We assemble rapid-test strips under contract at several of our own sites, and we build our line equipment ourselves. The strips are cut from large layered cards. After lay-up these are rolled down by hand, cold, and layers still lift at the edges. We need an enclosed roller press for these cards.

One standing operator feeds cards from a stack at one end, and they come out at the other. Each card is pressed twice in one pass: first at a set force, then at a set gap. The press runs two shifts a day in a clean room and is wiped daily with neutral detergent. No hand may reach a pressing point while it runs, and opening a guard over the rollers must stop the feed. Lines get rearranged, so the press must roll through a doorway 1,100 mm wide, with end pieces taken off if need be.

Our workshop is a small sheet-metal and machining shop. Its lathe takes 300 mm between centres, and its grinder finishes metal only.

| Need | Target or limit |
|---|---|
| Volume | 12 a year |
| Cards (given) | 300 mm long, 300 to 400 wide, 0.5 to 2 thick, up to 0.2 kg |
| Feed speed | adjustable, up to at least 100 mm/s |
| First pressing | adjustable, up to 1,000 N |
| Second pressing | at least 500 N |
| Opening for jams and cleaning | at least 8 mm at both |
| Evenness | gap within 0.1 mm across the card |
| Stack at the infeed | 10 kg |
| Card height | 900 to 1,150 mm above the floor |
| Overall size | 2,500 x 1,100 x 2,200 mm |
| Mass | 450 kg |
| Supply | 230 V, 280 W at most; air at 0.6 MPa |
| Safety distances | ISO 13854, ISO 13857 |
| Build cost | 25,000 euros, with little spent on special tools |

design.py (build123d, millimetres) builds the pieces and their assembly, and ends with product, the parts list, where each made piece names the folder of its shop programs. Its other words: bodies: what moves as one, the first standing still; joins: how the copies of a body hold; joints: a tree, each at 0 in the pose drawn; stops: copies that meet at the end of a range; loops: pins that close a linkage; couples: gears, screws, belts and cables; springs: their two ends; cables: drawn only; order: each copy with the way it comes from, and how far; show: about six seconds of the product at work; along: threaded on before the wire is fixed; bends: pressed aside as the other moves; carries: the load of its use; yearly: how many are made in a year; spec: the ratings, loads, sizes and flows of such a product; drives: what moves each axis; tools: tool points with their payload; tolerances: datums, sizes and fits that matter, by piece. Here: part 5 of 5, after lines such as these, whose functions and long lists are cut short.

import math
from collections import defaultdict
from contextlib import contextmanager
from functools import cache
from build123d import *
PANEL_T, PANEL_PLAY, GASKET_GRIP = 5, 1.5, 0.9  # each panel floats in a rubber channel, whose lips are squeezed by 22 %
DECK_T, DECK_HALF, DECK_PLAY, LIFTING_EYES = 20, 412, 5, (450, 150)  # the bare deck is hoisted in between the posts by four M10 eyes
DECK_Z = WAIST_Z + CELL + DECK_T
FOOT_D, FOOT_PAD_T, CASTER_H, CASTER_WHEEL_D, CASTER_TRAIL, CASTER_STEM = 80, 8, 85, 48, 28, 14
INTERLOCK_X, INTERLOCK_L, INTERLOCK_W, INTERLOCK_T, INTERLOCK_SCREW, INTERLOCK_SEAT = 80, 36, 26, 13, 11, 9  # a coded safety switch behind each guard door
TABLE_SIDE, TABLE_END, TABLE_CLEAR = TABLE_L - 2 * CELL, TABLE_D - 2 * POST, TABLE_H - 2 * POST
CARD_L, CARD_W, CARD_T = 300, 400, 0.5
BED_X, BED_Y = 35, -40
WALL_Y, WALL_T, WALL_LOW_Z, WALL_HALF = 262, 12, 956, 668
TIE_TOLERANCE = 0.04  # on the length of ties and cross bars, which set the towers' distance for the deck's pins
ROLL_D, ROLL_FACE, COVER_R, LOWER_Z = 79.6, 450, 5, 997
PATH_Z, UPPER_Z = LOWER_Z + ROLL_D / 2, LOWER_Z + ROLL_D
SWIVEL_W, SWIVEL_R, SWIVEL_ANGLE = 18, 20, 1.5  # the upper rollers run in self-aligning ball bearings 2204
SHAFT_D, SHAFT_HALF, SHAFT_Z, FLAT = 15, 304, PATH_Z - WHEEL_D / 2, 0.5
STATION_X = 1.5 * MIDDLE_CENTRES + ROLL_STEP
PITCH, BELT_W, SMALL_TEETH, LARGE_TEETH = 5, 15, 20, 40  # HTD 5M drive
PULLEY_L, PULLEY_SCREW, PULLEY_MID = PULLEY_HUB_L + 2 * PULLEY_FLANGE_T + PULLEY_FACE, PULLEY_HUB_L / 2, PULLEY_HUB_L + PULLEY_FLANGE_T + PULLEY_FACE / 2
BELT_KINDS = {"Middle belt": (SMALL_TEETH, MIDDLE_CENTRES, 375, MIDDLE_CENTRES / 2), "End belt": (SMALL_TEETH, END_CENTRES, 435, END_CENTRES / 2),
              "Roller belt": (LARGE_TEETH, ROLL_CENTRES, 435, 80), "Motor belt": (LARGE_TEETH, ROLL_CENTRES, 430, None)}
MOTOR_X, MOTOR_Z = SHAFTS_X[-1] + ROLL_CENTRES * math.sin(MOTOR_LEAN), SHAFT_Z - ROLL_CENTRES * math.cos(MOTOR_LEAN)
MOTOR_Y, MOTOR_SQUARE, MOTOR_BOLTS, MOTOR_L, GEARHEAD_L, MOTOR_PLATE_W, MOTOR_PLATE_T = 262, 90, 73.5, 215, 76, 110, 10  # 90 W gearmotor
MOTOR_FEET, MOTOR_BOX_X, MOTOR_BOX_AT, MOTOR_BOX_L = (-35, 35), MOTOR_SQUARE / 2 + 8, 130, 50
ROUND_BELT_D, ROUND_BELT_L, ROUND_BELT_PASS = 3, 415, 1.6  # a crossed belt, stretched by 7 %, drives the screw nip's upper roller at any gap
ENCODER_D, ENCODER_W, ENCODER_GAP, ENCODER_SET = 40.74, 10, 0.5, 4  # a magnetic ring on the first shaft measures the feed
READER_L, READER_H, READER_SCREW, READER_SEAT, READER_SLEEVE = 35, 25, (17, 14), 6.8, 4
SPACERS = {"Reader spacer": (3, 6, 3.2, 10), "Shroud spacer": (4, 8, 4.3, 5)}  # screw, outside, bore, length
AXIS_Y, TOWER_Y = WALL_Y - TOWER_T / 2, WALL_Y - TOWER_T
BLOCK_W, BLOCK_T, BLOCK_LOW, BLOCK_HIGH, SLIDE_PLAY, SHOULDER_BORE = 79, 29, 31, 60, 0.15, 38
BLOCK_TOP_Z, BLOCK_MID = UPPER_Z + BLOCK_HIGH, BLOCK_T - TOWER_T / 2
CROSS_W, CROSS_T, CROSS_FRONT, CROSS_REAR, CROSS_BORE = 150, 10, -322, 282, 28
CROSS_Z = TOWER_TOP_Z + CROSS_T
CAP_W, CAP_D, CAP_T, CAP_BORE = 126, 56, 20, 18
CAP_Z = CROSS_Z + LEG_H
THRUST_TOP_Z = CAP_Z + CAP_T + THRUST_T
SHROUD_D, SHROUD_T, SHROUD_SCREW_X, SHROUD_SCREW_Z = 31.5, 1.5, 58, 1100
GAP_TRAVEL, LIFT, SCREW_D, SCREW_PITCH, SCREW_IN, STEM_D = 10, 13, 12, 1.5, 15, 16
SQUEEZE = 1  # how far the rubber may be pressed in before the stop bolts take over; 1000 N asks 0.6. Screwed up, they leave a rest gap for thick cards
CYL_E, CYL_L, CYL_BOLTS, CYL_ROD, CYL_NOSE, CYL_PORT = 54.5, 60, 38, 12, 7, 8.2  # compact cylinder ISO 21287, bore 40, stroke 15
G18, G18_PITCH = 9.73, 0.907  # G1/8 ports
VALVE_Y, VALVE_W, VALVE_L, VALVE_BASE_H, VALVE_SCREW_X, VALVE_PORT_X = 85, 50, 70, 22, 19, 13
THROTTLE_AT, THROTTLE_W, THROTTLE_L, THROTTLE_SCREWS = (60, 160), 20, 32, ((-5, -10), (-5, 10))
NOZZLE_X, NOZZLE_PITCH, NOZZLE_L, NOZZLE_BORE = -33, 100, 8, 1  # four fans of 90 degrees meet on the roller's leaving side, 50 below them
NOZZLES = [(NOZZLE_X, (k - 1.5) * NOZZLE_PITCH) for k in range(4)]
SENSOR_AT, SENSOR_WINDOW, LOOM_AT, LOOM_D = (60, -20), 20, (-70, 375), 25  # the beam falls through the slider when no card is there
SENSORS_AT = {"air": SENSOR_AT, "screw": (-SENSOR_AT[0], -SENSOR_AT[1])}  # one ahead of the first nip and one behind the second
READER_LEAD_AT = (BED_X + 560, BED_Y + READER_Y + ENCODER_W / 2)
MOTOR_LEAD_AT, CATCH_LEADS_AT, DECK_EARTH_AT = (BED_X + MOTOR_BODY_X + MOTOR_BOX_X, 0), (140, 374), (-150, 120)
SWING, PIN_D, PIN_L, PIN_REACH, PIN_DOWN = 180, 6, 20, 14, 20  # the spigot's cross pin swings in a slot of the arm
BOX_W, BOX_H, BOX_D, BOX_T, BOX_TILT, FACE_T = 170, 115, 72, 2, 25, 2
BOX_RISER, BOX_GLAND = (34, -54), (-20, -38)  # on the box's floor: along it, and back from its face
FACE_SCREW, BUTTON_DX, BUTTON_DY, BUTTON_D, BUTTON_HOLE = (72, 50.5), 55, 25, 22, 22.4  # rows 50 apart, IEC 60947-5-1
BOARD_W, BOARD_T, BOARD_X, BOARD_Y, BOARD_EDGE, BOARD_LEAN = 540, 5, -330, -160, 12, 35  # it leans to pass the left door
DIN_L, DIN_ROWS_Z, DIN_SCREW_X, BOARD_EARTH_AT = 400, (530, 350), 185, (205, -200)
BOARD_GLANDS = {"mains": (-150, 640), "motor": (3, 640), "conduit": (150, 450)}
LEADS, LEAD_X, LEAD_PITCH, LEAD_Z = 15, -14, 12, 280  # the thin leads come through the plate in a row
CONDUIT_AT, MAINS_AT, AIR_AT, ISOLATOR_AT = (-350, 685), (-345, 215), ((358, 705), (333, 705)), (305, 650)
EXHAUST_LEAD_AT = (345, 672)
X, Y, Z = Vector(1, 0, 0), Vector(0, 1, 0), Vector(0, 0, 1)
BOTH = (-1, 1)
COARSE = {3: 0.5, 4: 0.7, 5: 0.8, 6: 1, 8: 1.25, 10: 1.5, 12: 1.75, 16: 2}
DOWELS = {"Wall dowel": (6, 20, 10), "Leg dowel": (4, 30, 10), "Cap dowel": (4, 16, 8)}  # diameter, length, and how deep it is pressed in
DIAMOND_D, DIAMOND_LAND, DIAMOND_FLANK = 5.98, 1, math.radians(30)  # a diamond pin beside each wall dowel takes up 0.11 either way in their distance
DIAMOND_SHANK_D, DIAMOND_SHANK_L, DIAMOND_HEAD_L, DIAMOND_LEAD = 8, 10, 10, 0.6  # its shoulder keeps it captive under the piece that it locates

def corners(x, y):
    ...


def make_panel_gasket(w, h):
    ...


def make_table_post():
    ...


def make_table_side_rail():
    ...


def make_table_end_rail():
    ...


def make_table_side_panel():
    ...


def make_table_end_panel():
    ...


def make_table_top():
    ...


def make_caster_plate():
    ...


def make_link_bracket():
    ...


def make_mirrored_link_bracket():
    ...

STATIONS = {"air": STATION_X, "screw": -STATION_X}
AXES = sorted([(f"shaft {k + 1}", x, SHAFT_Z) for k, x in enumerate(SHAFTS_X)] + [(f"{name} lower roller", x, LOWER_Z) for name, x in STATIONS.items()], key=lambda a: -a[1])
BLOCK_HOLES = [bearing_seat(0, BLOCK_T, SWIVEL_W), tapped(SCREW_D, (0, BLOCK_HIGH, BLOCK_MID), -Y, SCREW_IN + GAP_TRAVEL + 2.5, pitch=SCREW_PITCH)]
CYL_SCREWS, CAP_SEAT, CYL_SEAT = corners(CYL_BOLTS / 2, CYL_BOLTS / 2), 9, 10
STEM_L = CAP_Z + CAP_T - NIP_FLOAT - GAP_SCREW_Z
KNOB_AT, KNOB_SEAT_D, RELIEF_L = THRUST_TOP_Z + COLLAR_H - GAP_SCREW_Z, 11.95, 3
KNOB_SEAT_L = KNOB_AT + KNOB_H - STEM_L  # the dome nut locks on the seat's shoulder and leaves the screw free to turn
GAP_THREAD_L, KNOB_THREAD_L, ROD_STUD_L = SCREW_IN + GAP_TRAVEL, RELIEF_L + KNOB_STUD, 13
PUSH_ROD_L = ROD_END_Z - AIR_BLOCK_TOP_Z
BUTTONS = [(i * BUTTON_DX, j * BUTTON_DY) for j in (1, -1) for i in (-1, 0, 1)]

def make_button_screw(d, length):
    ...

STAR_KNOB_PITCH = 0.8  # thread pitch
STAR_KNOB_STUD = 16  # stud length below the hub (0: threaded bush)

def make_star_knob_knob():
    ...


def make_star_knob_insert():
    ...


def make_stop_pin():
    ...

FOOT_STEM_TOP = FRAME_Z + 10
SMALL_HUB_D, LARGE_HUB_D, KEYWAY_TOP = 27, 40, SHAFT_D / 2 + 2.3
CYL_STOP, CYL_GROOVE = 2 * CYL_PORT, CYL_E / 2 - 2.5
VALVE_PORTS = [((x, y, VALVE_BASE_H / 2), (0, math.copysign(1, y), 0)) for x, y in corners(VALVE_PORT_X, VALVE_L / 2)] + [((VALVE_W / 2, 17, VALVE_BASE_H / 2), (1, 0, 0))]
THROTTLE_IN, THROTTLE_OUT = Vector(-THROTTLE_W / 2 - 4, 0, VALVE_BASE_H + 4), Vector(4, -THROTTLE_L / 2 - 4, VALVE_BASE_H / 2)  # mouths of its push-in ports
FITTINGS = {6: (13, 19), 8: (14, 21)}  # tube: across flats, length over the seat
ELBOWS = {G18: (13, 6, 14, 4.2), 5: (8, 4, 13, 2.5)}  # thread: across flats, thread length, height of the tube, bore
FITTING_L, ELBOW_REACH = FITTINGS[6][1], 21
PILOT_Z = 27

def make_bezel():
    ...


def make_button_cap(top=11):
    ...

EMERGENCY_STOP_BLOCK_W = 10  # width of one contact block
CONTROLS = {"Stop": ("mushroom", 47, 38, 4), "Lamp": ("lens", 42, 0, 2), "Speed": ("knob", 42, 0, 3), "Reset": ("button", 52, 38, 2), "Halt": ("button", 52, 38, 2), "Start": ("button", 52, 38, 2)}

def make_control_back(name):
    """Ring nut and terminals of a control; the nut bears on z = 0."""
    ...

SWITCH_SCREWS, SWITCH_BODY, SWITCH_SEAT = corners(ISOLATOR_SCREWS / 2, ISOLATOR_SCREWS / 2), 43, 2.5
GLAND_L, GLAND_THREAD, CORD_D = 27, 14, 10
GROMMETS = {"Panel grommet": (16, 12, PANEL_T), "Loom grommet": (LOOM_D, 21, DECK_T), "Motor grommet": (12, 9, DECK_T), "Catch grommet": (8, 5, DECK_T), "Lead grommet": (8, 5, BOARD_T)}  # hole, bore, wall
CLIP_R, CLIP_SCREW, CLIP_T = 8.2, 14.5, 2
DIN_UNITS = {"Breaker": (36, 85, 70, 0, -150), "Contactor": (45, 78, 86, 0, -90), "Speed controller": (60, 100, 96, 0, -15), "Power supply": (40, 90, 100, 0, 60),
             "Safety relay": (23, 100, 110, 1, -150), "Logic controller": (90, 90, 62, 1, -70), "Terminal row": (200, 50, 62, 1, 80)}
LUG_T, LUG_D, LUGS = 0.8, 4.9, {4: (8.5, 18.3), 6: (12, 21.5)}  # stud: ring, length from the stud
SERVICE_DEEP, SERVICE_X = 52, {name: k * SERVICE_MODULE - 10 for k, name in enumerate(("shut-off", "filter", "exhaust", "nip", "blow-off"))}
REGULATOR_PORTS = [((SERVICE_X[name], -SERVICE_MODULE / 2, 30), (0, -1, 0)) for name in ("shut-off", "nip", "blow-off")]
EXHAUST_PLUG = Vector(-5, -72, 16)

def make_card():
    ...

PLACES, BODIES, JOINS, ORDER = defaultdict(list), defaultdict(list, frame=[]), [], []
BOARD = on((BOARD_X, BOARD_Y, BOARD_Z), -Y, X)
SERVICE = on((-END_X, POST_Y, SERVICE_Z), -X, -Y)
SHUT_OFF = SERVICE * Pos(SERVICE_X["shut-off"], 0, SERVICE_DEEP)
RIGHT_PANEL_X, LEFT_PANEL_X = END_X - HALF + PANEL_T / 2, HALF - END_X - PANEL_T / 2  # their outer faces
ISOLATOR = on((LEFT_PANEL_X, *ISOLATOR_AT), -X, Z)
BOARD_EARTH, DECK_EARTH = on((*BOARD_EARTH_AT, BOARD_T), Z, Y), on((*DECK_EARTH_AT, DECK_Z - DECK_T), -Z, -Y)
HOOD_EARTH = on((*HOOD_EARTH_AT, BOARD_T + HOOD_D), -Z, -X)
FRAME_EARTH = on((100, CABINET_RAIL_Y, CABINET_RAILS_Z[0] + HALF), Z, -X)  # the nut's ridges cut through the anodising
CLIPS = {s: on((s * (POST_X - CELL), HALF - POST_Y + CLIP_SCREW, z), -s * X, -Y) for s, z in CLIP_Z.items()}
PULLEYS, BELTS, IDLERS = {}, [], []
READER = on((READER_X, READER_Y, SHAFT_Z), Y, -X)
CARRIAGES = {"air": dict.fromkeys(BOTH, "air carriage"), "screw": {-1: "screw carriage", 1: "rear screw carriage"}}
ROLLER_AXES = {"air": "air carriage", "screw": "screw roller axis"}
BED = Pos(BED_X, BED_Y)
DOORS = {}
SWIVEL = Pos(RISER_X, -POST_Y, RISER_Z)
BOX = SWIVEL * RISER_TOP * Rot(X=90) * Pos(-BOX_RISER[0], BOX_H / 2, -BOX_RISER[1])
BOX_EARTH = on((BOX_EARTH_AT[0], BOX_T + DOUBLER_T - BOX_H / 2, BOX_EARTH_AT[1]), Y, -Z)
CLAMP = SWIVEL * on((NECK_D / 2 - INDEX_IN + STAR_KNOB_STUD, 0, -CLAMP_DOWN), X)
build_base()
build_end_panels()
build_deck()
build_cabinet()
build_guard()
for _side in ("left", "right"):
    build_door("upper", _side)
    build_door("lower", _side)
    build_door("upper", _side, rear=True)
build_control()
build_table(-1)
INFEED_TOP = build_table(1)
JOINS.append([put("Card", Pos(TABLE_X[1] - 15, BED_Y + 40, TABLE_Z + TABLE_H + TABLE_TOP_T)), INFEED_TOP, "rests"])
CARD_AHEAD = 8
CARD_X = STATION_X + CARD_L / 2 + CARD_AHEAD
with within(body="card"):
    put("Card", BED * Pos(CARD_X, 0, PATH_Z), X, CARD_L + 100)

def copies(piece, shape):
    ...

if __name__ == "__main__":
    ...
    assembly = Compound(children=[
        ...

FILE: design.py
        *copies("Speed terminals", make_control_back("Speed")),  # Speed terminals
        *copies("Reset bezel", make_bezel()),  # Reset bezel
        *copies("Reset button", make_button_cap()),  # Reset button
        *copies("Reset terminals", make_control_back("Reset")),  # Reset terminals
        *copies("Halt bezel", make_bezel()),  # Halt bezel
        *copies("Halt button", make_button_cap()),  # Halt button
        *copies("Halt terminals", make_control_back("Halt")),  # Halt terminals
        *copies("Start bezel", make_bezel()),  # Start bezel
        *copies("Start button", make_button_cap()),  # Start button
        *copies("Start terminals", make_control_back("Start")),  # Start terminals
        *copies("Stop pin", make_stop_pin()),  # Stop pin
        *copies("Clamp screw", make_star_knob_insert()),  # Clamp screw
        *copies("Clamp knob", make_star_knob_knob()),  # Clamp knob
        *copies("Table post", make_table_post()),  # Table post
        *copies("Table side rail", make_table_side_rail()),  # Table side rail
        *copies("Table end rail", make_table_end_rail()),  # Table end rail
        *copies("Table side panel", make_table_side_panel()),  # Table side panel
        *copies("Table side panel gasket", make_panel_gasket(TABLE_SIDE, TABLE_CLEAR)),  # Table side panel gasket
        *copies("Table end panel", make_table_end_panel()),  # Table end panel
        *copies("Table end panel gasket", make_panel_gasket(TABLE_END, TABLE_CLEAR)),  # Table end panel gasket
        *copies("Table top", make_table_top()),  # Table top
        *copies("Button screw M8x12", make_button_screw(8, 12)),  # Button screw M8x12
        *copies("Caster plate", make_caster_plate()),  # Caster plate
        *copies("Link bracket", make_link_bracket()),  # Link bracket
        *copies("Mirrored link bracket", make_mirrored_link_bracket()),  # Mirrored link bracket
        *copies("Button screw M6x16", make_button_screw(6, 16)),  # Button screw M6x16
        *copies("Card", make_card()),  # Card
    ])


# ---------------------------------------------------------------- product
PROFILE, PLATE, ANODISED = "aluminium 6063-T6", "aluminium 6061-T6", "#aeb4b8 anodised aluminium"
WHITE_PAINT, WHITE_SHEET, BLACK = "#e6eaea paint", "#dfe7ec plastic", "black plastic"


def made(material, finish, *names, **more):
    return {n: {"folder": n.lower().replace(" ", "_"), "material": material, "finish": finish, **more} for n in names}


def bought(name, material, finish, grams, *threads, **more):
    return {"bought": name, "material": material, "finish": finish, "grams": grams, **({"threads": list(threads)} if threads else {}), **more}


def thread(male, d, start, end, pitch=None):
    return {"male": male, "d": d, "pitch": pitch or COARSE[d], "from": list(start), "to": list(end)}


def axial(male, d, start, end, pitch=None):
    return thread(male, d, (0, 0, start), (0, 0, end), pitch)


def ports(places):
    return [thread(False, G18, at, Vector(at) - Vector(way) * 8, G18_PITCH) for at, way in places]


def hub_threads(start, hub_d, size=5):
    return thread(False, size, (start, 0, PULLEY_SCREW), (hub_d / 2, 0, PULLEY_SCREW)), thread(False, size, (0, SHAFT_D / 2, PULLEY_SCREW), (0, hub_d / 2, PULLEY_SCREW))


def control_parts(name, sold_as, finish, bezel=BLACK):
    return {f"{name} bezel": bought(sold_as, "PA6", bezel, 12, axial(True, BUTTON_D, 0, -16, 1.5)), f"{name} {CONTROLS[name][0]}": bought(sold_as, "PC", finish, 5),
            f"{name} terminals": bought(sold_as, "PA6", "grey plastic", 22 if CONTROLS[name][2] else 6, axial(False, BUTTON_D, 0, 16, 1.5))}


STANDARDS = {"Button": "ISO7380", "Countersunk": "ISO10642", "Cap": "ISO4762", "Set": "ISO4026"}
CASTER, FOOT, HINGE = "levelling caster, wheel 48, stem M12, 250 kg", "plated machine mount, stem M16, dish 80 with anti-slip pad", "nylon hinge 52 x 48 for 30-series profile"
MOTOR, CYLINDER = "speed-control AC gear motor 230 V 90 W with tachogenerator and thermal protector, 50:1, 27 rpm, 20 N m", "compact air cylinder 40 x 15, inside thread M8"
PUSH_BUTTON, STOP_BUTTON = "industrial push button 22 mm, momentary, flush, ", "emergency stop button 22 mm, 40 mm head, twist release, 2 NC"
MAIN_SWITCH, CLAMP_KNOB = "lockable main switch 16 A, two poles, with terminal cover, plate 48 x 48, long shaft for a 5 mm panel", "star knob 25, M5x16 stud, DIN 6336"
SMALL_BEARING, SWIVEL_BEARING = "flanged ball bearing F6802-2RS, 15 x 24 x 5", "self-aligning ball bearing 2204-2RS, 20 x 47 x 18"
TENSIONER, ENCODER = "eccentric belt idler 30 x 19 on sealed ball bearings, throw 4", "magnetic encoder ring and reader 41, bore 15, 256 pulses a turn, 24 V push-pull"
SERVICE_UNIT = "air service unit G1/8: lockable shut-off valve, filter, soft-start safety exhaust valve 24 V 3 W with spool switch, two regulators with gauges, 0.05 to 0.7 MPa"
VALVES = {"Air": ("pneumatic solenoid valve 5/3, direct-acting, 0 to 0.7 MPa, centre exhausted, two coils 24 V 4 W, on a sub-base with throttles and silencers", 375),
          "Screw": ("pneumatic solenoid valve 3/2, direct-acting, 0 to 0.7 MPa, 24 V 4 W, on a sub-base with four outlets", 315)}

PIECES = {
    **made(PROFILE, ANODISED, "Post", "Long rail", "Short rail", "Mullion", "Roof rail", "Cabinet rail", "Table post", "Table side rail", "Table end rail", "Link bracket", "Mirrored link bracket",
           "Upper hinge stile", "Lower hinge stile", "Right meeting stile", "Left meeting stile", "Handle stile", "Upper door rail", "Lower door rail"),
    **made(PLATE, ANODISED, "Deck", "Caster plate", "Skirt", "End skirt", "Bed wall", "Cross bar", "Motor plate", "Tower", "Air cross plate", "Screw cross plate", "Arm plate", "Control arm", "Riser"),
    **made(PLATE, "#868c90 anodised aluminium", "Cap leg", "Tower cap"),
    **made(PLATE, "#d5dadc anodised aluminium", "Thrust plate", "End tie"),
    **made("aluminium 5052-H32", "#16181c anodised aluminium", "Face plate", "Middle slider", "End slider"),
    **made(PLATE, "aluminium", "Round belt pulley"),
    **made("aluminium 5052-H32", ANODISED, "Tower shroud"),
    **made("aluminium 5052-H32", "#868c90 anodised aluminium", "Rear shroud"),
    **made("acrylic", WHITE_SHEET, "Rear panel", "Right panel", "Left panel", "Door panel", "Table side panel", "Table end panel"),
    **made("acrylic", "#9aa39c plastic", "Roof panel", "Floor panel", folder="roof_panel"),
    **made("acrylic", "clear", "End pane", "Door pane", "Pane rib", "Nip guard"),
    **made("steel DC01", WHITE_PAINT, "Belt guard", "Short cover", "Long cover", "End cover", "Guard end", "Control box", "Box side", "Electrical hood"),
    **made("mild steel S235", WHITE_PAINT, "Box bar", "Box doubler"),
    **made("stainless steel 304", "stainless steel", "Table top", "End guide", "Middle guide", "Outfeed chute"),
    **made("aluminium 5052-H32", "aluminium", "Electrical plate"),
    **made("mild steel S235", "zinc steel", "Foot plate"),
    **made("structural steel S355", "chrome", "Lower roller"),
    **made("structural steel S355", "dark grey paint", "Roller core"),
    **made("silicone", "#c9b21c rubber", "Roller cover"),
    **made("TPU", "#1f5aa0 plastic", "Wheel tyre"),
    **made("acetal (POM)", "#e4e4b4 plastic", "Wheel hub"),
    **made("acetal (POM)", "#c4c8c8 plastic", "Dust cap"),
    **made("hardened shaft steel", "steel", "Conveyor shaft"),
    **made("steel C45", "blackened steel", "Drive journal", "Idle journal", "Belt journal"),
    **made("steel C45", "nickel", "Bearing block", threads=[thread(False, SCREW_D, (0, BLOCK_HIGH, BLOCK_MID), (0, BLOCK_HIGH - BLOCK_HOLES[1]["tap_depth"], BLOCK_MID), SCREW_PITCH)]),
    **made("steel C45", "blackened steel", "Gap screw", threads=[axial(True, SCREW_D, -RELIEF_L, -GAP_THREAD_L, SCREW_PITCH), axial(True, 10, STEM_L + KNOB_SEAT_L + RELIEF_L, STEM_L + KNOB_SEAT_L + KNOB_THREAD_L)]),
    **made("steel C45", "blackened steel", "Push rod", threads=[axial(True, 8, PUSH_ROD_L + RELIEF_L, PUSH_ROD_L + ROD_STUD_L)]),
    **made("steel C45", "nickel", "Air bearing block"),
    **made("phosphor bronze", "bronze", "Guide gib"),
    **made("acetal (POM)", BLACK, "Thrust collar"),
    **made("spring steel", "blackened steel", "Nip spring"),
    **{n: {"bought": f"{STANDARDS[n.split()[0]]} {n.split()[-1]}", "finish": "stainless steel"} for n in PLACES if " screw M" in n},
    "Motor washer": {"bought": "ISO7089 M8"}, "Earth nut": {"bought": "ISO4032 M4"}, "Lock nut": {"bought": "ISO7040 M8"},
    "Foot nut": {"bought": "ISO4032 M16"}, "Stop nut": {"bought": "ISO4032 M6"}, "Stop bolt": {"bought": "ISO4017 M6x20"}, "Dome nut": {"bought": "DIN1587 M10", "finish": "blackened steel"},
    "Roller bearing inner": {"bought": "BEARING 6204"}, "Roller bearing outer": {"bought": "BEARING 6204"},
    "Shaft bearing inner": bought(SMALL_BEARING, "bearing steel", "steel", 2.5), "Shaft bearing outer": bought(SMALL_BEARING, "bearing steel", "steel", 5),
    **{f"Swivel bearing {n}": bought(SWIVEL_BEARING, "bearing steel", "steel", grams) for n, grams in (("inner", 40), ("cage", 35), ("outer", 65))},
    **{n: bought(f"hardened dowel pin {d} m6 x {length}, steel, ISO 8734", "hardened steel, 60 HRC", "ground steel", round(0.00616 * d * d * length, 1)) for n, (d, length, _) in DOWELS.items()},
    "Diamond pin": bought(f"hardened diamond locating pin, small head {DIAMOND_D} x {DIAMOND_HEAD_L}, shank {DIAMOND_SHANK_D} m6 x {DIAMOND_SHANK_L}, steel", "hardened steel, 60 HRC", "ground steel", 5.2),
    "Hammer nut": bought("hammer nut for profile 30, slot 8, M6, steel", "mild steel", "zinc steel", 3.2, axial(False, 6, 1.6, -4.2)),
    "Hammer nut M4": bought("hammer nut for profile 30, slot 8, M4, steel", "mild steel", "zinc steel", 3.9, axial(False, 4, 1.6, -4.2)),
    "Gusset": bought("cast corner bracket 58 x 58 x 28 for 30-series profile", "aluminium", "#6d7472 aluminium", 65),
    "Levelling foot": bought(FOOT, "mild steel", "chrome", 420, axial(True, 16, 41, FOOT_STEM_TOP)), "Foot pad": bought(FOOT, "rubber", "#d9661f rubber", 45),
    "Caster housing": bought(CASTER, "aluminium", "#dcd8cc paint", 480, axial(True, 12, 0, CASTER_STEM)), "Caster wheel": bought(CASTER, "PA6", BLACK, 85), "Caster thumbwheel": bought(CASTER, "PA6", "#7a1e18 plastic", 20),
    **{n: bought(f"EPDM panel channel for 5 mm sheet, cut to length, {n.lower()}", "rubber EPDM", "black rubber", grams)
       for n, grams in (("Rear panel gasket", 165), ("End panel gasket", 120), ("Roof gasket", 185), ("End pane gasket", 125), ("Table side panel gasket", 100), ("Table end panel gasket", 105),
                        ("Door pane gasket", 95), ("Door panel gasket", 60))},
    "Hinge frame leaf": bought(HINGE, "PA6-GF30", BLACK, 18), "Hinge door leaf": bought(HINGE, "PA6-GF30", BLACK, 10),
    "Bow handle": bought("nylon bow handle, holes 120 apart", "PA6-GF30", BLACK, 55),
    "Door strike": bought("strike disc 12 x 2 for magnetic catch", "mild steel", "zinc steel", 1.5),
    "Guard catch": bought("double magnetic catch, 2 x 20 N", "PA6", "grey plastic", 60),
    "Guard switch": bought("coded magnetic safety switch 24 V, 2 NC, makes within 5 mm, with lead, 36 x 26 x 13", "PA6-GF30", "grey plastic", 25),
    "Guard actuator": bought("coded magnet actuator for the guard's safety sensor, 36 x 20 x 13", "PA6-GF30", "grey plastic", 20),
    "Cabinet catch": bought("double magnetic catch for 30-series profile, 2 x 30 N", "PA6", "grey plastic", 45),
    "Small pulley": bought("timing pulley HTD 5M, 20 teeth, 15 mm belt, bore 15", "aluminium", "aluminium", 36, *hub_threads(SHAFT_D / 2, SMALL_HUB_D)),
    "Large pulley": bought("flangeless pulley HTD 5M, 40 teeth, 15 mm belt, bore 15, keyway", "aluminium", "aluminium", 150, *hub_threads(KEYWAY_TOP, LARGE_HUB_D)),
    "Encoder ring": bought(ENCODER, "stainless steel", "stainless steel", 112, *hub_threads(SHAFT_D / 2, SMALL_HUB_D, ENCODER_SET)), "Encoder reader": bought(ENCODER, "zinc", "zinc steel", 32),
    **{n: bought(f"aluminium round spacer M{size} x {length}, plain, outside {d}", "aluminium", "aluminium", 0.5) for n, (size, d, _, length) in SPACERS.items()},
    "Round belt": bought(f"polyurethane round belt {ROUND_BELT_D} mm, 85 Shore A, cut {ROUND_BELT_L} long and welded endless", "TPU", "green rubber", 3.5),
    "Shim ring": bought("shim ring 15 x 21 x 1, steel, DIN 988", "mild steel", "steel", 1.3),
    "Wave washer": bought("wave spring washer for bearing 6204, 46.6 x 39.2 x 0.6, 90 N", "spring steel", "steel", 2.3, flexible=True),
    "Parallel key": bought("parallel key DIN6885 A 5 x 5 x 20, steel C45", "steel C45", "steel", 3.7),
    **{n: bought(f"timing belt round-tooth 5 mm, 15 wide, endless, {length} long, {length // PITCH} teeth", "rubber", "black rubber", 21) for n, (_, _, length, _) in BELT_KINDS.items()},
    "Tensioner hub": bought(TENSIONER, "mild steel", "zinc steel", 68), "Tensioner roller": bought(TENSIONER, "aluminium", "aluminium", 34),
    "Gear motor": bought(MOTOR, "aluminium", "#c9ccc4 paint", 4700),
    "Motor shaft": bought(MOTOR, "steel C45", "steel", 100),
    "Star knob": bought("star knob 100, D-bore 12", "PA6-GF30", "#1c222a plastic", 130),
    "Drag screw": bought("set screw with nylon tip M5 x 12, socket 2.5", "alloy steel", "blackened steel", 1.2, axial(True, 5, 1.2, 12)),
    "Shroud standoff": bought("male-female hexagon standoff M4 x 30 + 8, 7 across flats, brass", "brass", "brass", 11, axial(True, 4, -1.05, -8), axial(False, 4, SHROUD_D - SHROUD_T, SHROUD_D - SHROUD_T - 8)),
    "Cylinder body": bought(CYLINDER, "aluminium", "aluminium", 345, *[thread(False, 6, (x, y, 0), (x, y, 12)) for x, y in CYL_SCREWS], *ports([((0, -CYL_E / 2, z), -Y) for z in (CYL_PORT, CYL_L - CYL_PORT)])),
    "Cylinder rod": bought(CYLINDER, "stainless steel", "stainless steel", 45, axial(False, 8, 0, 14)),
    "Reed switch": bought("cylinder reed switch 24 V for a 4 mm groove, with clamp screw and side lead", "PA6", BLACK, 3),
    **{f"{k} station valve": bought(n, "aluminium", "#9aa2a4 aluminium", grams, *ports(VALVE_PORTS)) for k, (n, grams) in VALVES.items()},
    **{n: bought(f"push-in pneumatic fitting G1/8, {tube} mm tube, straight, 10 bar", "brass", "nickel", grams, axial(True, G18, 0, -6, G18_PITCH)) for n, tube, grams in (("Push-in fitting", 6, 14), ("Inlet fitting", 8, 16))},
    "Cylinder tee": bought("push-in branch tee G1/8, 6 mm tube, swivelling, 10 bar", "brass", "nickel", 16, axial(True, G18, 0, -6, G18_PITCH)),
    "Pilot check valve": bought("pilot-operated check valve G1/8 with manual release, push-in ports 6 mm, swivelling, 10 bar", "brass", "nickel", 28, axial(True, G18, 0, -6, G18_PITCH)),
    "Blow-off elbow": bought("push-in elbow M5, 6 mm tube, swivelling, 10 bar", "brass", "nickel", 7, axial(True, 5, 0, -4)),
    "Fan nozzle": bought("flat-fan air nozzle M5, 90 degrees, orifice 1", "brass", "nickel", 2.5, axial(True, 5, 0, -4)),
    "Air throttle": bought("one-way air throttle, block type, push-in ports 6 mm, 10 bar", "aluminium", "#9aa2a4 aluminium", 45),
    "Card sensor": bought("photoelectric sensor M12 with background suppression, 24 V, range 150, spot 5, with its nut", "brass", "nickel", 25, axial(True, 12, 0, -22, 1)),
    "Filter regulator": bought(SERVICE_UNIT, "aluminium", "grey paint", 780, *ports(REGULATOR_PORTS)), "Shut-off knob": bought(SERVICE_UNIT, "PA6", "red plastic", 10),
    "Safety exhaust valve": bought(SERVICE_UNIT, "aluminium", "grey paint", 300),
    "DIN rail": bought("top-hat rail 35 x 7.5 x 400, EN 60715", "mild steel", "zinc steel", 135),
    **{n: bought(name + ", with rail clip", "PC V0", "#c4c8c8 plastic", grams) for n, name, grams in (
        ("Breaker", "circuit breaker 230 V 6 A, two poles", 220), ("Contactor", "contactor 9 A, coil 24 V, mirror contact", 330), ("Speed controller", "motor speed controller 230 V 90 W with electronic brake and overload trip", 300),
        ("Power supply", "power supply 230 V to 24 V 2.5 A", 310), ("Safety relay", "two-channel safety relay 24 V with monitored reset, instant, delayed and signal contacts", 190), ("Logic controller", "logic controller 24 V, 8 inputs with a 5 kHz counter, 6 outputs", 260),
        ("Terminal row", "terminal blocks 2.5 mm2 with earth terminals", 330))},
    "Stop bezel": bought(STOP_BUTTON, "PA6", BLACK, 14, axial(True, BUTTON_D, -13, -0.5, 1.5)), "Stop mushroom": bought(STOP_BUTTON, "PA6", "#b82a2e plastic", 14),
    "Stop ring nut": bought(STOP_BUTTON, "PA6", "grey plastic", 4, axial(False, BUTTON_D, -8, -FACE_T, 1.5)), "Stop terminals": bought(STOP_BUTTON, "PA6", "grey plastic", 28),
    **control_parts("Lamp", "signal lamp 22 mm, LED, 24 V AC/DC, green, screw terminals", "#19f0a0 plastic"),
    **control_parts("Speed", "panel potentiometer 20 k with knob and screw terminals, for a 22 mm hole", BLACK),
    **control_parts("Reset", PUSH_BUTTON + "1 NO, black", BLACK),
    **control_parts("Halt", PUSH_BUTTON + "1 NC, red", "#4a1418 plastic"),
    **control_parts("Start", PUSH_BUTTON + "1 NO, green", "#14785a plastic", "chrome"),
    "Isolator plate": bought(MAIN_SWITCH, "ABS", "yellow plastic", 9), "Isolator handle": bought(MAIN_SWITCH, "PA6", "red plastic", 8),
    "Isolator switch": bought(MAIN_SWITCH, "PA6", BLACK, 55, *[thread(False, 4, (x, y, 0), (x, y, 12)) for x, y in SWITCH_SCREWS]),
    "Cable gland": bought("long-thread gland M20 x 1.5 x 15, cable 7 to 13 mm, nylon", "PA6", BLACK, 14, axial(True, 20, 0, -GLAND_THREAD, 1.5)),
    "Gland nut": bought("nylon lock nut M20 x 1.5 for a gland, 26 across flats", "PA6", BLACK, 2, axial(False, 20, 0, 6, 1.5)),
    "Cord clip": bought("P-clip 10 mm, band 15 wide, rubber-lined steel, M6", "mild steel", "zinc steel", 11),
    **{f"Earth lug M{size}": bought(f"insulated earth lug M{size} with a raised barrel, for 1.5 to 2.5 mm2", "copper", "tin", 1) for size in LUGS},
    **{n: bought(f"rubber sleeve grommet, bore {bore}, for a hole of {hole} in a wall of {t}", "rubber", "black rubber", round(hole * t / 100, 1) + 0.5) for n, (hole, bore, t) in GROMMETS.items()},
    "Stop pin": bought("hardened pull dowel 6 m6 x 20 with inside thread M4, ISO 8735", "alloy steel", "steel", 4),
    "Clamp screw": bought(CLAMP_KNOB, "mild steel", "zinc steel", 4.1, axial(True, 5, 0, -STAR_KNOB_STUD)), "Clamp knob": bought(CLAMP_KNOB, "PA6-GF30", BLACK, 4.5),
    "Card": bought("printed test-strip card 300 x 400 x 0.5", "PET", "#4a5468 plastic", 83, prop=True),
}


def hinge(name, on_body, x, z):
    return {"name": name, "type": "hinge", "on": on_body, "moves": name, "at": [BED_X + x, BED_Y, z], "axis": [0, -1, 0]}


DOOR_SWING = {**dict.fromkeys(DOORS, 180), "upper right door": 168}  # that door meets the control box
CARD_RUN, SPEED_KNOB = 1100, Plane(PLACES["Speed knob"][0])
CARD_IN, CARD_OUT, CARD_LIFTED = CARD_AHEAD + 2, CARD_AHEAD + CARD_L + 5, CARD_AHEAD + CARD_L + 95
GAPS = {-1: "nip gap", 1: "rear nip gap"}
SWIVELS = {s: [BED_X - STATION_X, BED_Y + s * (TOWER_Y + SWIVEL_W / 2), UPPER_Z] for s in BOTH}
CLAMP_OUT, CLAMP_OFF = 6 * 360, 20 * 360  # the turns that free the box, and those that take the knob off

JOINTS = [
    hinge("motor shaft", "frame", MOTOR_X, MOTOR_Z),
    *[hinge(name, "frame", x, z) for name, x, z in AXES],
    *[hinge(name, "frame", centre.X, centre.Z) for name, centre, _ in IDLERS],
    {"name": "roller lift", "type": "slide", "on": "frame", "moves": "air carriage", "at": [BED_X + STATION_X, BED_Y, UPPER_Z], "axis": [0, 0, 1], "range": [-SQUEEZE, LIFT]},
    *[{"name": GAPS[s], "type": "slide", "on": "frame", "moves": CARRIAGES["screw"][s], "at": SWIVELS[s], "axis": [0, 0, 1], "range": [-SQUEEZE, GAP_TRAVEL]} for s in BOTH],
    {"name": "roller tilt", "type": "hinge", "on": "screw carriage", "moves": "screw roller axis", "at": SWIVELS[-1], "axis": [1, 0, 0], "range": [-SWIVEL_ANGLE, SWIVEL_ANGLE]},
    *[hinge(f"{name} upper roller", ROLLER_AXES[name], x, UPPER_Z) for name, x in STATIONS.items()],
    *[{"name": f"{side} knob", "type": "hinge", "on": "frame", "moves": f"{side} knob", "at": [BED_X - STATION_X, BED_Y + s * AXIS_Y, THRUST_TOP_Z], "axis": [0, 0, -1],
       "range": [360 * v / SCREW_PITCH for v in (-SQUEEZE, GAP_TRAVEL)], "holds_by": [f"Drag screw-{k}", f"Gap screw-{k}"]} for k, s, side in ((1, -1, "front"), (2, 1, "rear"))],
    {"name": "clamp knob", "type": "screw", "on": "frame", "moves": "clamp knob", "at": list(CLAMP.position), "axis": [1, 0, 0], "pitch": STAR_KNOB_PITCH, "range": [0, CLAMP_OFF], "comes_out": True},
    {"name": "control box", "type": "hinge", "on": "frame", "moves": "control box", "at": list(SWIVEL.position), "axis": [0, 0, 1], "range": [0, SWING], "after": {"clamp knob": CLAMP_OUT},
     "holds_by": ["Clamp screw-1", "Riser-1"]},
    {"name": "air shut-off", "type": "hinge", "on": "frame", "moves": "air shut-off", "at": list(SHUT_OFF.position), "axis": [1, 0, 0], "range": [0, 90],
     "holds_by": ["Filter regulator-1", "Shut-off knob-1"]},
    {"name": "speed knob", "type": "hinge", "on": "control box", "moves": "speed knob", "at": list(SPEED_KNOB.origin), "axis": list(-SPEED_KNOB.z_dir), "range": [-150, 150],
     "holds_by": ["Speed bezel-1", "Speed knob-1"]},
    {"name": "main switch", "type": "hinge", "on": "frame", "moves": "main switch", "at": list(ISOLATOR.position), "axis": [1, 0, 0], "range": [-60, 0],
     "holds_by": ["Isolator switch-1", "Isolator handle-1"]},
    # Open, a door is left to the hand; shut, its magnet holds it
    *[{"name": name, "type": "hinge", "on": "frame", "moves": name, "at": d["at"], "axis": d["axis"], "range": [0, DOOR_SWING[name]], "holds_by": "hand"} for name, d in DOORS.items()],
    {"name": "card", "type": "slide", "on": "frame", "moves": "card", "at": [BED_X + CARD_X, BED_Y, PATH_Z], "axis": [-1, 0, 0], "range": [0, CARD_RUN], "loose": True},
]


def motor_turn(feed):
    return round(math.degrees(2 * feed / ROLL_D))


def fed(feed):
    return {"motor shaft": motor_turn(feed), "card": feed}


def belt_couples():
    """Each belt's follower is the axis further from the motor."""
    driven, couples = {"motor shaft"}, []
    while len(couples) < len(BELTS):
        for name, pulleys in BELTS:
            a, b = pulleys
            if (a in driven) != (b in driven):
                drive, follows = (a, b) if a in driven else (b, a)
                couples.append({"follows": follows, "drive": drive, "between": [pulleys[follows], pulleys[drive]], "belt": name})
                driven.add(follows)
    return couples + [couple for _, _, couple in IDLERS]


def cable(d, finish, points, place=Location(), first="frame", rest="frame"):
    """A cable along the corners of its way, each of them rounded; it starts on the body `first`."""
    p = [(place * Pos(Vector(q))).position for q in points]
    ways = [(b - a).normalized() for a, b in zip(p, p[1:])]
    room = [(b - a).length * (0.95 if k in (0, len(p) - 2) else 0.48) for k, (a, b) in enumerate(zip(p, p[1:]))]
    stations = [(p[0], ways[0])]
    for k in range(1, len(p) - 1):
        reach = min(room[k - 1], room[k], 7 * d)
        stations += [(p[k] - ways[k - 1] * reach, ways[k - 1]), (p[k] + ways[k] * reach, ways[k])]
    stations.append((p[-1], ways[-1]))
    return {"d": d, "finish": finish, "through": [[first if k < 2 else rest, [round(v, 2) for v in at], [round(v, 4) for v in way]] for k, (at, way) in enumerate(stations)]}


TERMINAL_OUT, LANE_Y = 28, BOARD_Y + 110  # terminals ahead of the plate, and the nearest lead behind it


def terminal(name, side, shift=0, out=TERMINAL_OUT):
    """A point over (1) or under (-1) a rail unit's terminals."""
    _, h, _, row, x = DIN_UNITS[name]
    return Vector(BOARD_X + x + shift, BOARD_Y - BOARD_T - out, DIN_ROWS_Z[row] + side * h / 2)


def jumper(a, b, side, rise=30, shifts=(0, 0), out=TERMINAL_OUT):
    start, end = terminal(a, side, shifts[0], out), terminal(b, side, shifts[1], out)
    z = start.Z + side * rise
    return cable(4, "grey rubber", [start, (start.X, start.Y, z), (end.X, end.Y, z), end])


def downlink(a, b, shifts, out=14):
    start, end = terminal(a, -1, shifts[0], out), terminal(b, 1, shifts[1], out)
    return cable(4, "blue rubber", [start, start - 30 * Z, end + 30 * Z, end])


def through_plate(lane):
    """From behind the plate through a grommet, and up into the terminal row."""
    end = terminal("Terminal row", -1, LEAD_X + lane * LEAD_PITCH - DIN_UNITS["Terminal row"][4])
    return [(end.X, LANE_Y + 7 * lane, LEAD_Z), (end.X, end.Y, LEAD_Z), end]


def to_terminals(top, lane):
    """From under the deck to the terminal row, each lead in a lane of its own; those from the front go round the plate's right edge."""
    way, z = through_plate(lane), 750 - 6 * lane
    (x, y, _), edge = way[0], max(top[0], BOARD_X + BOARD_W / 2 + 20) if top[1] < BOARD_Y else top[0]
    return [(top[0], top[1], z), *[(edge, top[1], z)] * (edge != top[0]), (edge, y, z), (x, y, z), *way]


def through_gland(name, end):
    x, z = BOARD_GLANDS[name]
    return [*[(BOARD_X + x, end.Y + 72 * k, z) for k in (2, 1, 0)], end]


def station_lead(d, x, points, hole, lane):
    """points lie about the station's middle; the lead goes on behind the rear tower and through the deck."""
    origin = Vector(BED_X + x, BED_Y)
    drop = origin + Vector(LOOM_AT[0] + hole[0], LOOM_AT[1] + hole[1], points[-1][2])
    return cable(d, "black rubber", [*[origin + Vector(p) for p in points], drop, *to_terminals(tuple(drop), lane)])


def service_port(k):
    at, way = REGULATOR_PORTS[k]
    return (SERVICE * Pos(Vector(at) + Vector(way) * FITTINGS[6 if k else 8][1])).position


def station_cables():
    port_z, coil_z, yellow, out = CROSS_Z + VALVE_BASE_H / 2, CROSS_Z + VALVE_BASE_H + 42, "#d8dc62 plastic", []
    outlet_y = {s: VALVE_Y + s * (VALVE_L / 2 + FITTING_L) for s in BOTH}
    throttle_in, throttle_out = [Vector(*THROTTLE_AT, CROSS_Z) + p for p in (THROTTLE_IN, THROTTLE_OUT)]
    for k, (name, x) in enumerate(STATIONS.items()):
        origin, tap, (y, z) = Vector(BED_X + x, BED_Y), service_port(k + 1), AIR_AT[k]
        out.append(station_lead(4, x, [(0, VALVE_Y + 44, coil_z), (0, VALVE_Y + 75, coil_z), (LOOM_AT[0] - 8, VALVE_Y + 75, coil_z)], (-8, 2), 2 + 3 * k))
        sensor = Vector(*SENSORS_AT[name], CROSS_Z)
        across = [(LOOM_AT[0] - 12, sensor.Y, CROSS_Z + 45)] * (name == "air")
        out.append(station_lead(4, x, [sensor + 24 * Z, (sensor.X, sensor.Y, CROSS_Z + 45), *across], (-6, -4), 4 * k))
        rise, inlet = origin + Vector(LOOM_AT[0] + 6, LOOM_AT[1], throttle_in.Z), origin + throttle_in
        out.append(cable(6, yellow, [tap, (tap.X, tap.Y, 830 - 15 * k), (tap.X, y, z + 40), (tap.X, y, z), (tap.X + 70, y, z), (rise.X - 150, y, z - 25 * (1 - k)),
                                     (rise.X, y, z - 25 * (1 - k)), (rise.X, rise.Y, z + 45), rise, (rise.X, inlet.Y, inlet.Z), inlet]))
        out.append(cable(6, yellow, [throttle_out, (throttle_out.X, VALVE_Y + 17, port_z), (VALVE_W / 2 + FITTING_L, VALVE_Y + 17, port_z)], Pos(origin)))
    air, screw = BED * Pos(STATION_X, 0), BED * Pos(-STATION_X, 0)
    for s in BOTH:
        y, top = s * (AXIS_Y - CYL_E / 2 - ELBOWS[G18][2]), CAP_Z + CAP_T
        for z, loop, port, back in ((top + CYL_L - CYL_PORT, 90, -VALVE_PORT_X, 0), (top + CYL_PORT, 58, VALVE_PORT_X, 14)):
            out.append(cable(6, yellow, [(ELBOW_REACH, y, z), (loop, y, z), (loop, y - s * back, port_z), (port, y - s * back, port_z), (port, outlet_y[s], port_z)], air))
        pilot = s * (AXIS_Y - CYL_E / 2 - PILOT_Z)
        out.append(cable(6, yellow, [(-ELBOW_REACH, y, top + CYL_L - CYL_PORT), (-46, y, top + CYL_L - CYL_PORT), (-46, pilot, top + CYL_PORT), (-ELBOW_REACH, pilot, top + CYL_PORT)], air))
        switch = Vector(-CYL_GROOVE - 2, s * (AXIS_Y + 7), top + 18 + 10 * s)
        out.append(station_lead(2.5, STATION_X, [switch, (LOOM_AT[0] + 4 * s - 2, switch.Y, switch.Z), (LOOM_AT[0] + 4 * s - 2, switch.Y + 25, coil_z + 10 + 3 * s)], (-1, 7 * s), 2 + s))
    p, near, far, left, right = VALVE_PORT_X, outlet_y[-1], outlet_y[1], NOZZLE_X - ELBOW_REACH, NOZZLE_X + ELBOW_REACH
    first, second, third, fourth = [y for _, y in NOZZLES]
    for way in ([(p, far), (p, far + 65), (84, far + 65), (84, VALVE_Y - 20), (55, 0), (55, first), (right, first)], [(p, near), (p, second), (right, second)],
                [(-p, near), (-p, near - 26), (left - 22, near - 26), (left - 22, third), (left, third)], [(-p, far), (-p, far + 70), (left - 22, far + 70), (left - 22, fourth), (left, fourth)]):
        out.append(cable(6, yellow, [(x, y, port_z if k < 2 else CROSS_Z + ELBOWS[5][2]) for k, (x, y) in enumerate(way)], screw))
    return out


CONDUIT_END, EARTH_GREEN = GLAND_THREAD + 1 - BOX_H / 2, "#7fae2a rubber"  # the conduit ends just inside the gland


def lug_end(place, size=4):
    return (place * Pos(LUGS[size][1], 0, LUG_D / 2)).position


def control_ends(x, y, name):
    """For each core of a control, its way from behind to its terminal; the stop button's go in at the ends of its contact blocks."""
    _, depth, length, cores = CONTROLS[name]
    if name == "Stop":
        z = FACE_T + 8 - depth
        return [[(x + u, y + v + math.copysign(5, v), z), (x + u, y + v - math.copysign(1, v), z)] for u, v in corners(EMERGENCY_STOP_BLOCK_W / 2, length / 2)]
    return [[(x + 6 * math.sin(a), y + (12 if length else 6) * math.cos(a), FACE_T - depth)] for a in [math.tau * k / cores for k in range(cores)]]


def box_cables():
    """The conduit's fifteen cores, each to its terminal, and its earth core."""
    ends, leads = [way for (x, y), name in zip(BUTTONS, CONTROLS) for way in control_ends(x, y, name)], []
    for k, way in enumerate([*ends, [tuple(lug_end(BOX_EARTH))]]):
        u, z = BOX_GLAND[0] + 3.8 * math.cos(k * math.pi / 8), BOX_GLAND[1] + 3.8 * math.sin(k * math.pi / 8)
        turn, lane = -34 + 1.6 * k, -57 - 0.7 * k
        leads.append(cable(1.5, "blue rubber" if k < len(ends) else EARTH_GREEN, [(u, CONDUIT_END, z), (u, turn, z), (u, turn, lane), (*way[0][:2], lane), *way], BOX, "control box", "control box"))
    return leads


SWITCH_X = LEFT_PANEL_X + PANEL_T + 23


def earth_cables():
    plate_lug, hood_lug, deck_lug, frame_lug = lug_end(BOARD * BOARD_EARTH), lug_end(BOARD * HOOD_EARTH), lug_end(DECK_EARTH), lug_end(FRAME_EARTH, 6)
    plate_end, hood_end = [terminal("Terminal row", -1, shift) for shift in (94, 84)]
    drop, core = deck_lug - 30 * Y, Vector(SWITCH_X, ISOLATOR_AT[0] - SWITCH_BODY / 2, ISOLATOR_AT[1])
    cord, frame = through_plate(10), through_plate(14)
    return [cable(3.5, EARTH_GREEN, points) for points in (
        [core, core - 40 * Y, (core.X + 40, core.Y - 40, 240), (cord[0][0], core.Y - 40, 240), (cord[0][0], cord[0][1] + 60, 240), *cord],
        [plate_lug, plate_lug + 15 * Z, plate_end - 20 * Z, plate_end], [deck_lug, drop, *to_terminals(tuple(drop), 12)],
        [hood_lug, hood_lug - 200 * X, (hood_lug.X - 200, hood_end.Y - 40, 245), (hood_end.X, hood_end.Y - 20, 245), hood_end - 50 * Z, hood_end],  # long enough to set the hood down
        [frame_lug, frame_lug - 40 * X, (frame_lug.X - 120, frame[0][1], LEAD_Z), *frame])]


def switch_lead(x, y, lane):
    """From a guard switch's outer end down through the deck."""
    side, level = math.copysign(1, x), math.copysign(DECK_HALF - INTERLOCK_W / 2, y)
    start = Vector(side * (INTERLOCK_X + INTERLOCK_L / 2), level, DECK_Z + INTERLOCK_T / 2)
    return cable(4, "grey rubber", [start, start + side * 18 * X, (x, y, DECK_Z + 32), *to_terminals((x, y), lane)])


def supply_cables():
    inside, below = [(BOX * Pos(BOX_GLAND[0], y, BOX_GLAND[1])).position for y in (CONDUIT_END, -BOX_H / 2 - GLAND_L - 30)]
    mains, motor, conduit = [through_gland(name, terminal(unit, 1, shift, out)) for name, unit, shift, out in
                             (("mains", "Breaker", 0, 45), ("motor", "Speed controller", 18, 45), ("conduit", "Terminal row", 70, 45))]
    inlet, (left, right), (switch_y, switch_z) = service_port(0), [(CLIPS[s] * Pos(0, 0, CLIP_R)).position for s in BOTH], ISOLATOR_AT
    reader, plug = (BED * READER * Pos(READER_H + READER_SLEEVE, 0, ENCODER_W / 2)).position, (SERVICE * Pos(EXHAUST_PLUG + X * SERVICE_X["exhaust"])).position
    return [
        cable(4, "grey rubber", [reader, (*READER_LEAD_AT, SHAFT_Z), *to_terminals(READER_LEAD_AT, 11)]),
        cable(4, "grey rubber", [plug, (plug.X, *EXHAUST_LEAD_AT), *to_terminals((-600, EXHAUST_LEAD_AT[0]), 13)]),
        cable(CORD_D, "black rubber", [(-1250, -760, CORD_D / 2), (-800, -520, CORD_D / 2), (-780, -480, 150), (-770, *MAINS_AT), (left.X, *MAINS_AT), left - 65 * Z, left + 80 * Z, (-640, -250, 480),
                                       (SWITCH_X, switch_y, 480), (SWITCH_X, switch_y, switch_z - SWITCH_BODY / 2)]),
        cable(8, "black rubber", [(SWITCH_X, switch_y, switch_z + SWITCH_BODY / 2), (SWITCH_X, switch_y, 705), (mains[0][0] - 60, switch_y - 60, 680), *mains]),
        cable(8, "#f04020 plastic", [(-1500, 420, 4), (-860, inlet.Y, 4), (inlet.X, inlet.Y, 220), inlet]),
        cable(CORD_D, "black rubber", [inside, below, (775, -376, 900), (800, -352, 800), (745, *CONDUIT_AT), (500, *CONDUIT_AT), (500, CONDUIT_AT[0], 570), right + 90 * Z, right - 100 * Z,
                                       (540, conduit[0][1], 340), (300, *conduit[0][1:]), *conduit], first="control box"),  # the loop in the cabinet pays out as the box swings
        cable(8, "black rubber", [(MOTOR_LEAD_AT[0], BED_Y + MOTOR_Y - MOTOR_BOX_AT - MOTOR_BOX_L / 2, MOTOR_Z), (*MOTOR_LEAD_AT, MOTOR_Z), (*MOTOR_LEAD_AT, 700), (MOTOR_LEAD_AT[0] + 60, *motor[0][1:]), *motor]),
        *[switch_lead(x, y, 6 + k) for k, (x, y) in enumerate(corners(*CATCH_LEADS_AT))],
        jumper("Breaker", "Contactor", -1, 22, (8, -12), 45), jumper("Breaker", "Power supply", -1, 45, (-8, -12), 55), jumper("Contactor", "Speed controller", 1, 40, (0, -15)),
        downlink("Contactor", "Safety relay", (10, 0)), downlink("Speed controller", "Logic controller", (-20, 20)), downlink("Power supply", "Terminal row", (8, -10)),
        downlink("Speed controller", "Terminal row", (20, -40)), jumper("Logic controller", "Terminal row", 1, 20, (35, -75)), jumper("Safety relay", "Terminal row", 1, 32, (0, -60)),
        jumper("Safety relay", "Logic controller", -1, 25, (0, -30))]


# Mains, 230 V, 6 A: cord (its plug lies beyond what is drawn), lockable main switch, breaker; the cord's earth core passes the switch to the terminal row,
#   and earth leads run from there to studs on the electrical plate, its hood, the frame, the deck and the control box. All rail units lie under the screwed hood.
#   Breaker, contactor, speed controller, gear motor (0.9 A, 2 A at the start); the motor's cable also carries its earth, thermal protector and tachogenerator.
#   Breaker, power supply.
# Control, 24 V, 2.5 A from the power supply, through the terminal row:
#   Safety relay: two channels through the stop button (conduit) and the four guard switches in series, each with its lead. It drops the safety exhaust valve (0.13 A, its own
#   lead), all valve coils and the run signal at once, so that the air is let out and the motor brakes, and the contactor 0.5 s later. No stroke follows: a lifted roller
#   stays up on its check valves, and a lowered one loses its force. The monitored reset input takes the reset button (conduit) in series with the contactor's mirror contact
#   and the exhaust valve's spool switch; after a reset the machine stands until start is pressed.
#   Logic controller: eight inputs, for start, halt (conduit), the safety relay's signal contact, two card sensors, two reed switches and the encoder (0.5 mm a pulse, 230 Hz at most);
#   five outputs, for run (speed controller), lamp (conduit) and three valve coils of 0.17 A. It goes by the counted feed and not by time, so at any speed:
#   the nose passes the first sensor; the feed stops after 62 mm, the braking way included, with the nose 2 mm past the air nip; the roller comes down; the lower reed switch
#   starts the feed again; 65 mm after the tail has passed the sensor the roller lifts, and a following card waits for the upper reed switch. It blows off between cards.
#   If a card reaches or leaves the second sensor 30 mm late, or the encoder stands while the motor should run, the feed stops and the lamp flashes.
#   The speed knob reaches the speed controller through the conduit and the terminal row.
# Air, 0.6 MPa: hose, lockable shut-off valve, filter, safety exhaust valve and two regulators, all outside the cabinet. Air passes only while the safety relay is on, and then builds up slowly.
#   Nip regulator (0.1 to 0.4 MPa), throttle, 5/3 valve with its centre exhausted, both cylinders. The check valve in each lower port opens only by pressure from the tee in the upper one.
#   Blow-off regulator (0.1 MPa), throttle, 3/2 valve, four fan nozzles on the second roller, 60 l/min in all.
JET = Vector(BED_X - STATION_X + NOZZLES[0][0], BED_Y + NOZZLES[0][1], CROSS_Z)
CABLES = supply_cables() + earth_cables() + box_cables() + station_cables()

product = {
    "name": "Two-station card roller press",
    "yearly": 12,
    "pieces": PIECES,
    "bodies": dict(BODIES),
    "joins": JOINS,
    "joints": JOINTS,
    "stops": [{"joint": "roller lift", "at": -SQUEEZE, "between": ["Air bearing block-1", "Stop bolt-3"]}, {"joint": "roller lift", "at": LIFT, "between": ["Cylinder rod-1", "Cylinder body-1"]},
              *[{"joint": GAPS[s], "at": at, "between": [f"Bearing block-{k}", piece]} for k, s, bolt in ((1, -1, 4), (2, 1, 2)) for at, piece in ((-SQUEEZE, f"Stop bolt-{bolt}"), (GAP_TRAVEL, f"Gap screw-{k}"))],
              *[{"joint": "control box", "at": at, "between": ["Stop pin-1", "Control arm-1"]} for at in (0, SWING)],
              {"joint": "clamp knob", "at": 0, "between": ["Clamp screw-1", "Riser-1"]},
              *[{"joint": name, "at": 0, "between": list(pair)} for name, d in DOORS.items() for pair in d["stops"]]],
    # The rear bearing follows the tilted roller by 0.13 at most, against its wave washer
    "loops": [{"between": ["rear screw carriage", "screw roller axis"], "type": "slot", "at": SWIVELS[1], "axis": [1, 0, 0], "along": [0, 1, 0]}],
    "couples": [*belt_couples(),
                {"follows": "air upper roller", "drive": "air lower roller", "between": ["Roller cover-1", "Lower roller-1"], "friction": True},
                {"follows": "screw upper roller", "drive": "shaft 7", "between": ["Belt journal-1", "Round belt pulley-1"], "belt": "Round belt-1", "crossed": True},
                *[{"follows": GAPS[s], "drive": f"{side} knob", "ratio": SCREW_PITCH / 360, "between": [f"Bearing block-{k}", f"Gap screw-{k}"]} for k, s, side in ((1, -1, "front"), (2, 1, "rear"))]],
    "bends": [["Round belt-1", "Belt journal-1"]],  # the widest gap stretches it by 2 % more
    "springs": [{"copy": f"Nip spring-{k}", "from": [CARRIAGES["screw"][s], [BED_X - STATION_X, BED_Y + s * AXIS_Y, BLOCK_TOP_Z]], "to": ["frame", [BED_X - STATION_X, BED_Y + s * AXIS_Y, CAP_Z]]}
                for k, s in enumerate(BOTH, 1)],
    # Rated is what the belts carry steadily (260 N), and the overload trip is set to it; both nips at full force ask about 2 N m
    "drives": [{"joint": "motor shaft", "by": ["Gear motor-1", "Motor shaft-1"], "rated": 8, "peak": 20, "speed": 162},
               {"joint": "roller lift", "by": ["Cylinder body-1", "Cylinder rod-1"], "rated": 910, "peak": 1000, "speed": 40}],
    "tools": [{"on": "Roller cover-1", "at": [BED_X + STATION_X, BED_Y, PATH_Z], "payload_kg": 0.2}],
    "cables": CABLES,
    "order": ORDER,
    "show": [{"move": {"roller lift": LIFT, "front knob": 1440, "rear knob": 1440, "clamp knob": CLAMP_OUT}, "seconds": 0.8},
             {"move": {"front knob": 96, "rear knob": 96, "control box": 90}, "seconds": 0.8},
             {"move": {**fed(CARD_IN), "clamp knob": 0}, "seconds": 0.4},
             {"move": {"roller lift": 0}, "seconds": 0.4},
             {"move": fed(CARD_OUT), "seconds": 1, "steady": True},
             {"move": {**fed(CARD_LIFTED), "roller lift": LIFT}, "seconds": 0.35, "steady": True},
             {"move": fed(CARD_RUN), "seconds": 2.3, "steady": True},
             {"move": dict.fromkeys(DOORS, 100), "seconds": 0.9}],
    "carries": [{"on": [INFEED_TOP], "newtons": 100}],
    "tolerances": {name: {"general": "ISO 2768-mK", "datums": [[0, 0, -WALL_Y]], "features": [{"at": [0, 0, WALL_Y], "place": TIE_TOLERANCE}]} for name in ("End tie", "Cross bar")},
    "spec": {"grams": 340000, "volts": 230, "watts": 280,
             "flows": [{"of": "air", "bar": 1, "bore": NOZZLE_BORE, "in": list(JET + (ELBOW_REACH - 2, 0, ELBOWS[5][2])), "out": list(JET + (0, 0, 1 - CROSS_T - NOZZLE_L))}]},  # one of the four nozzles
}
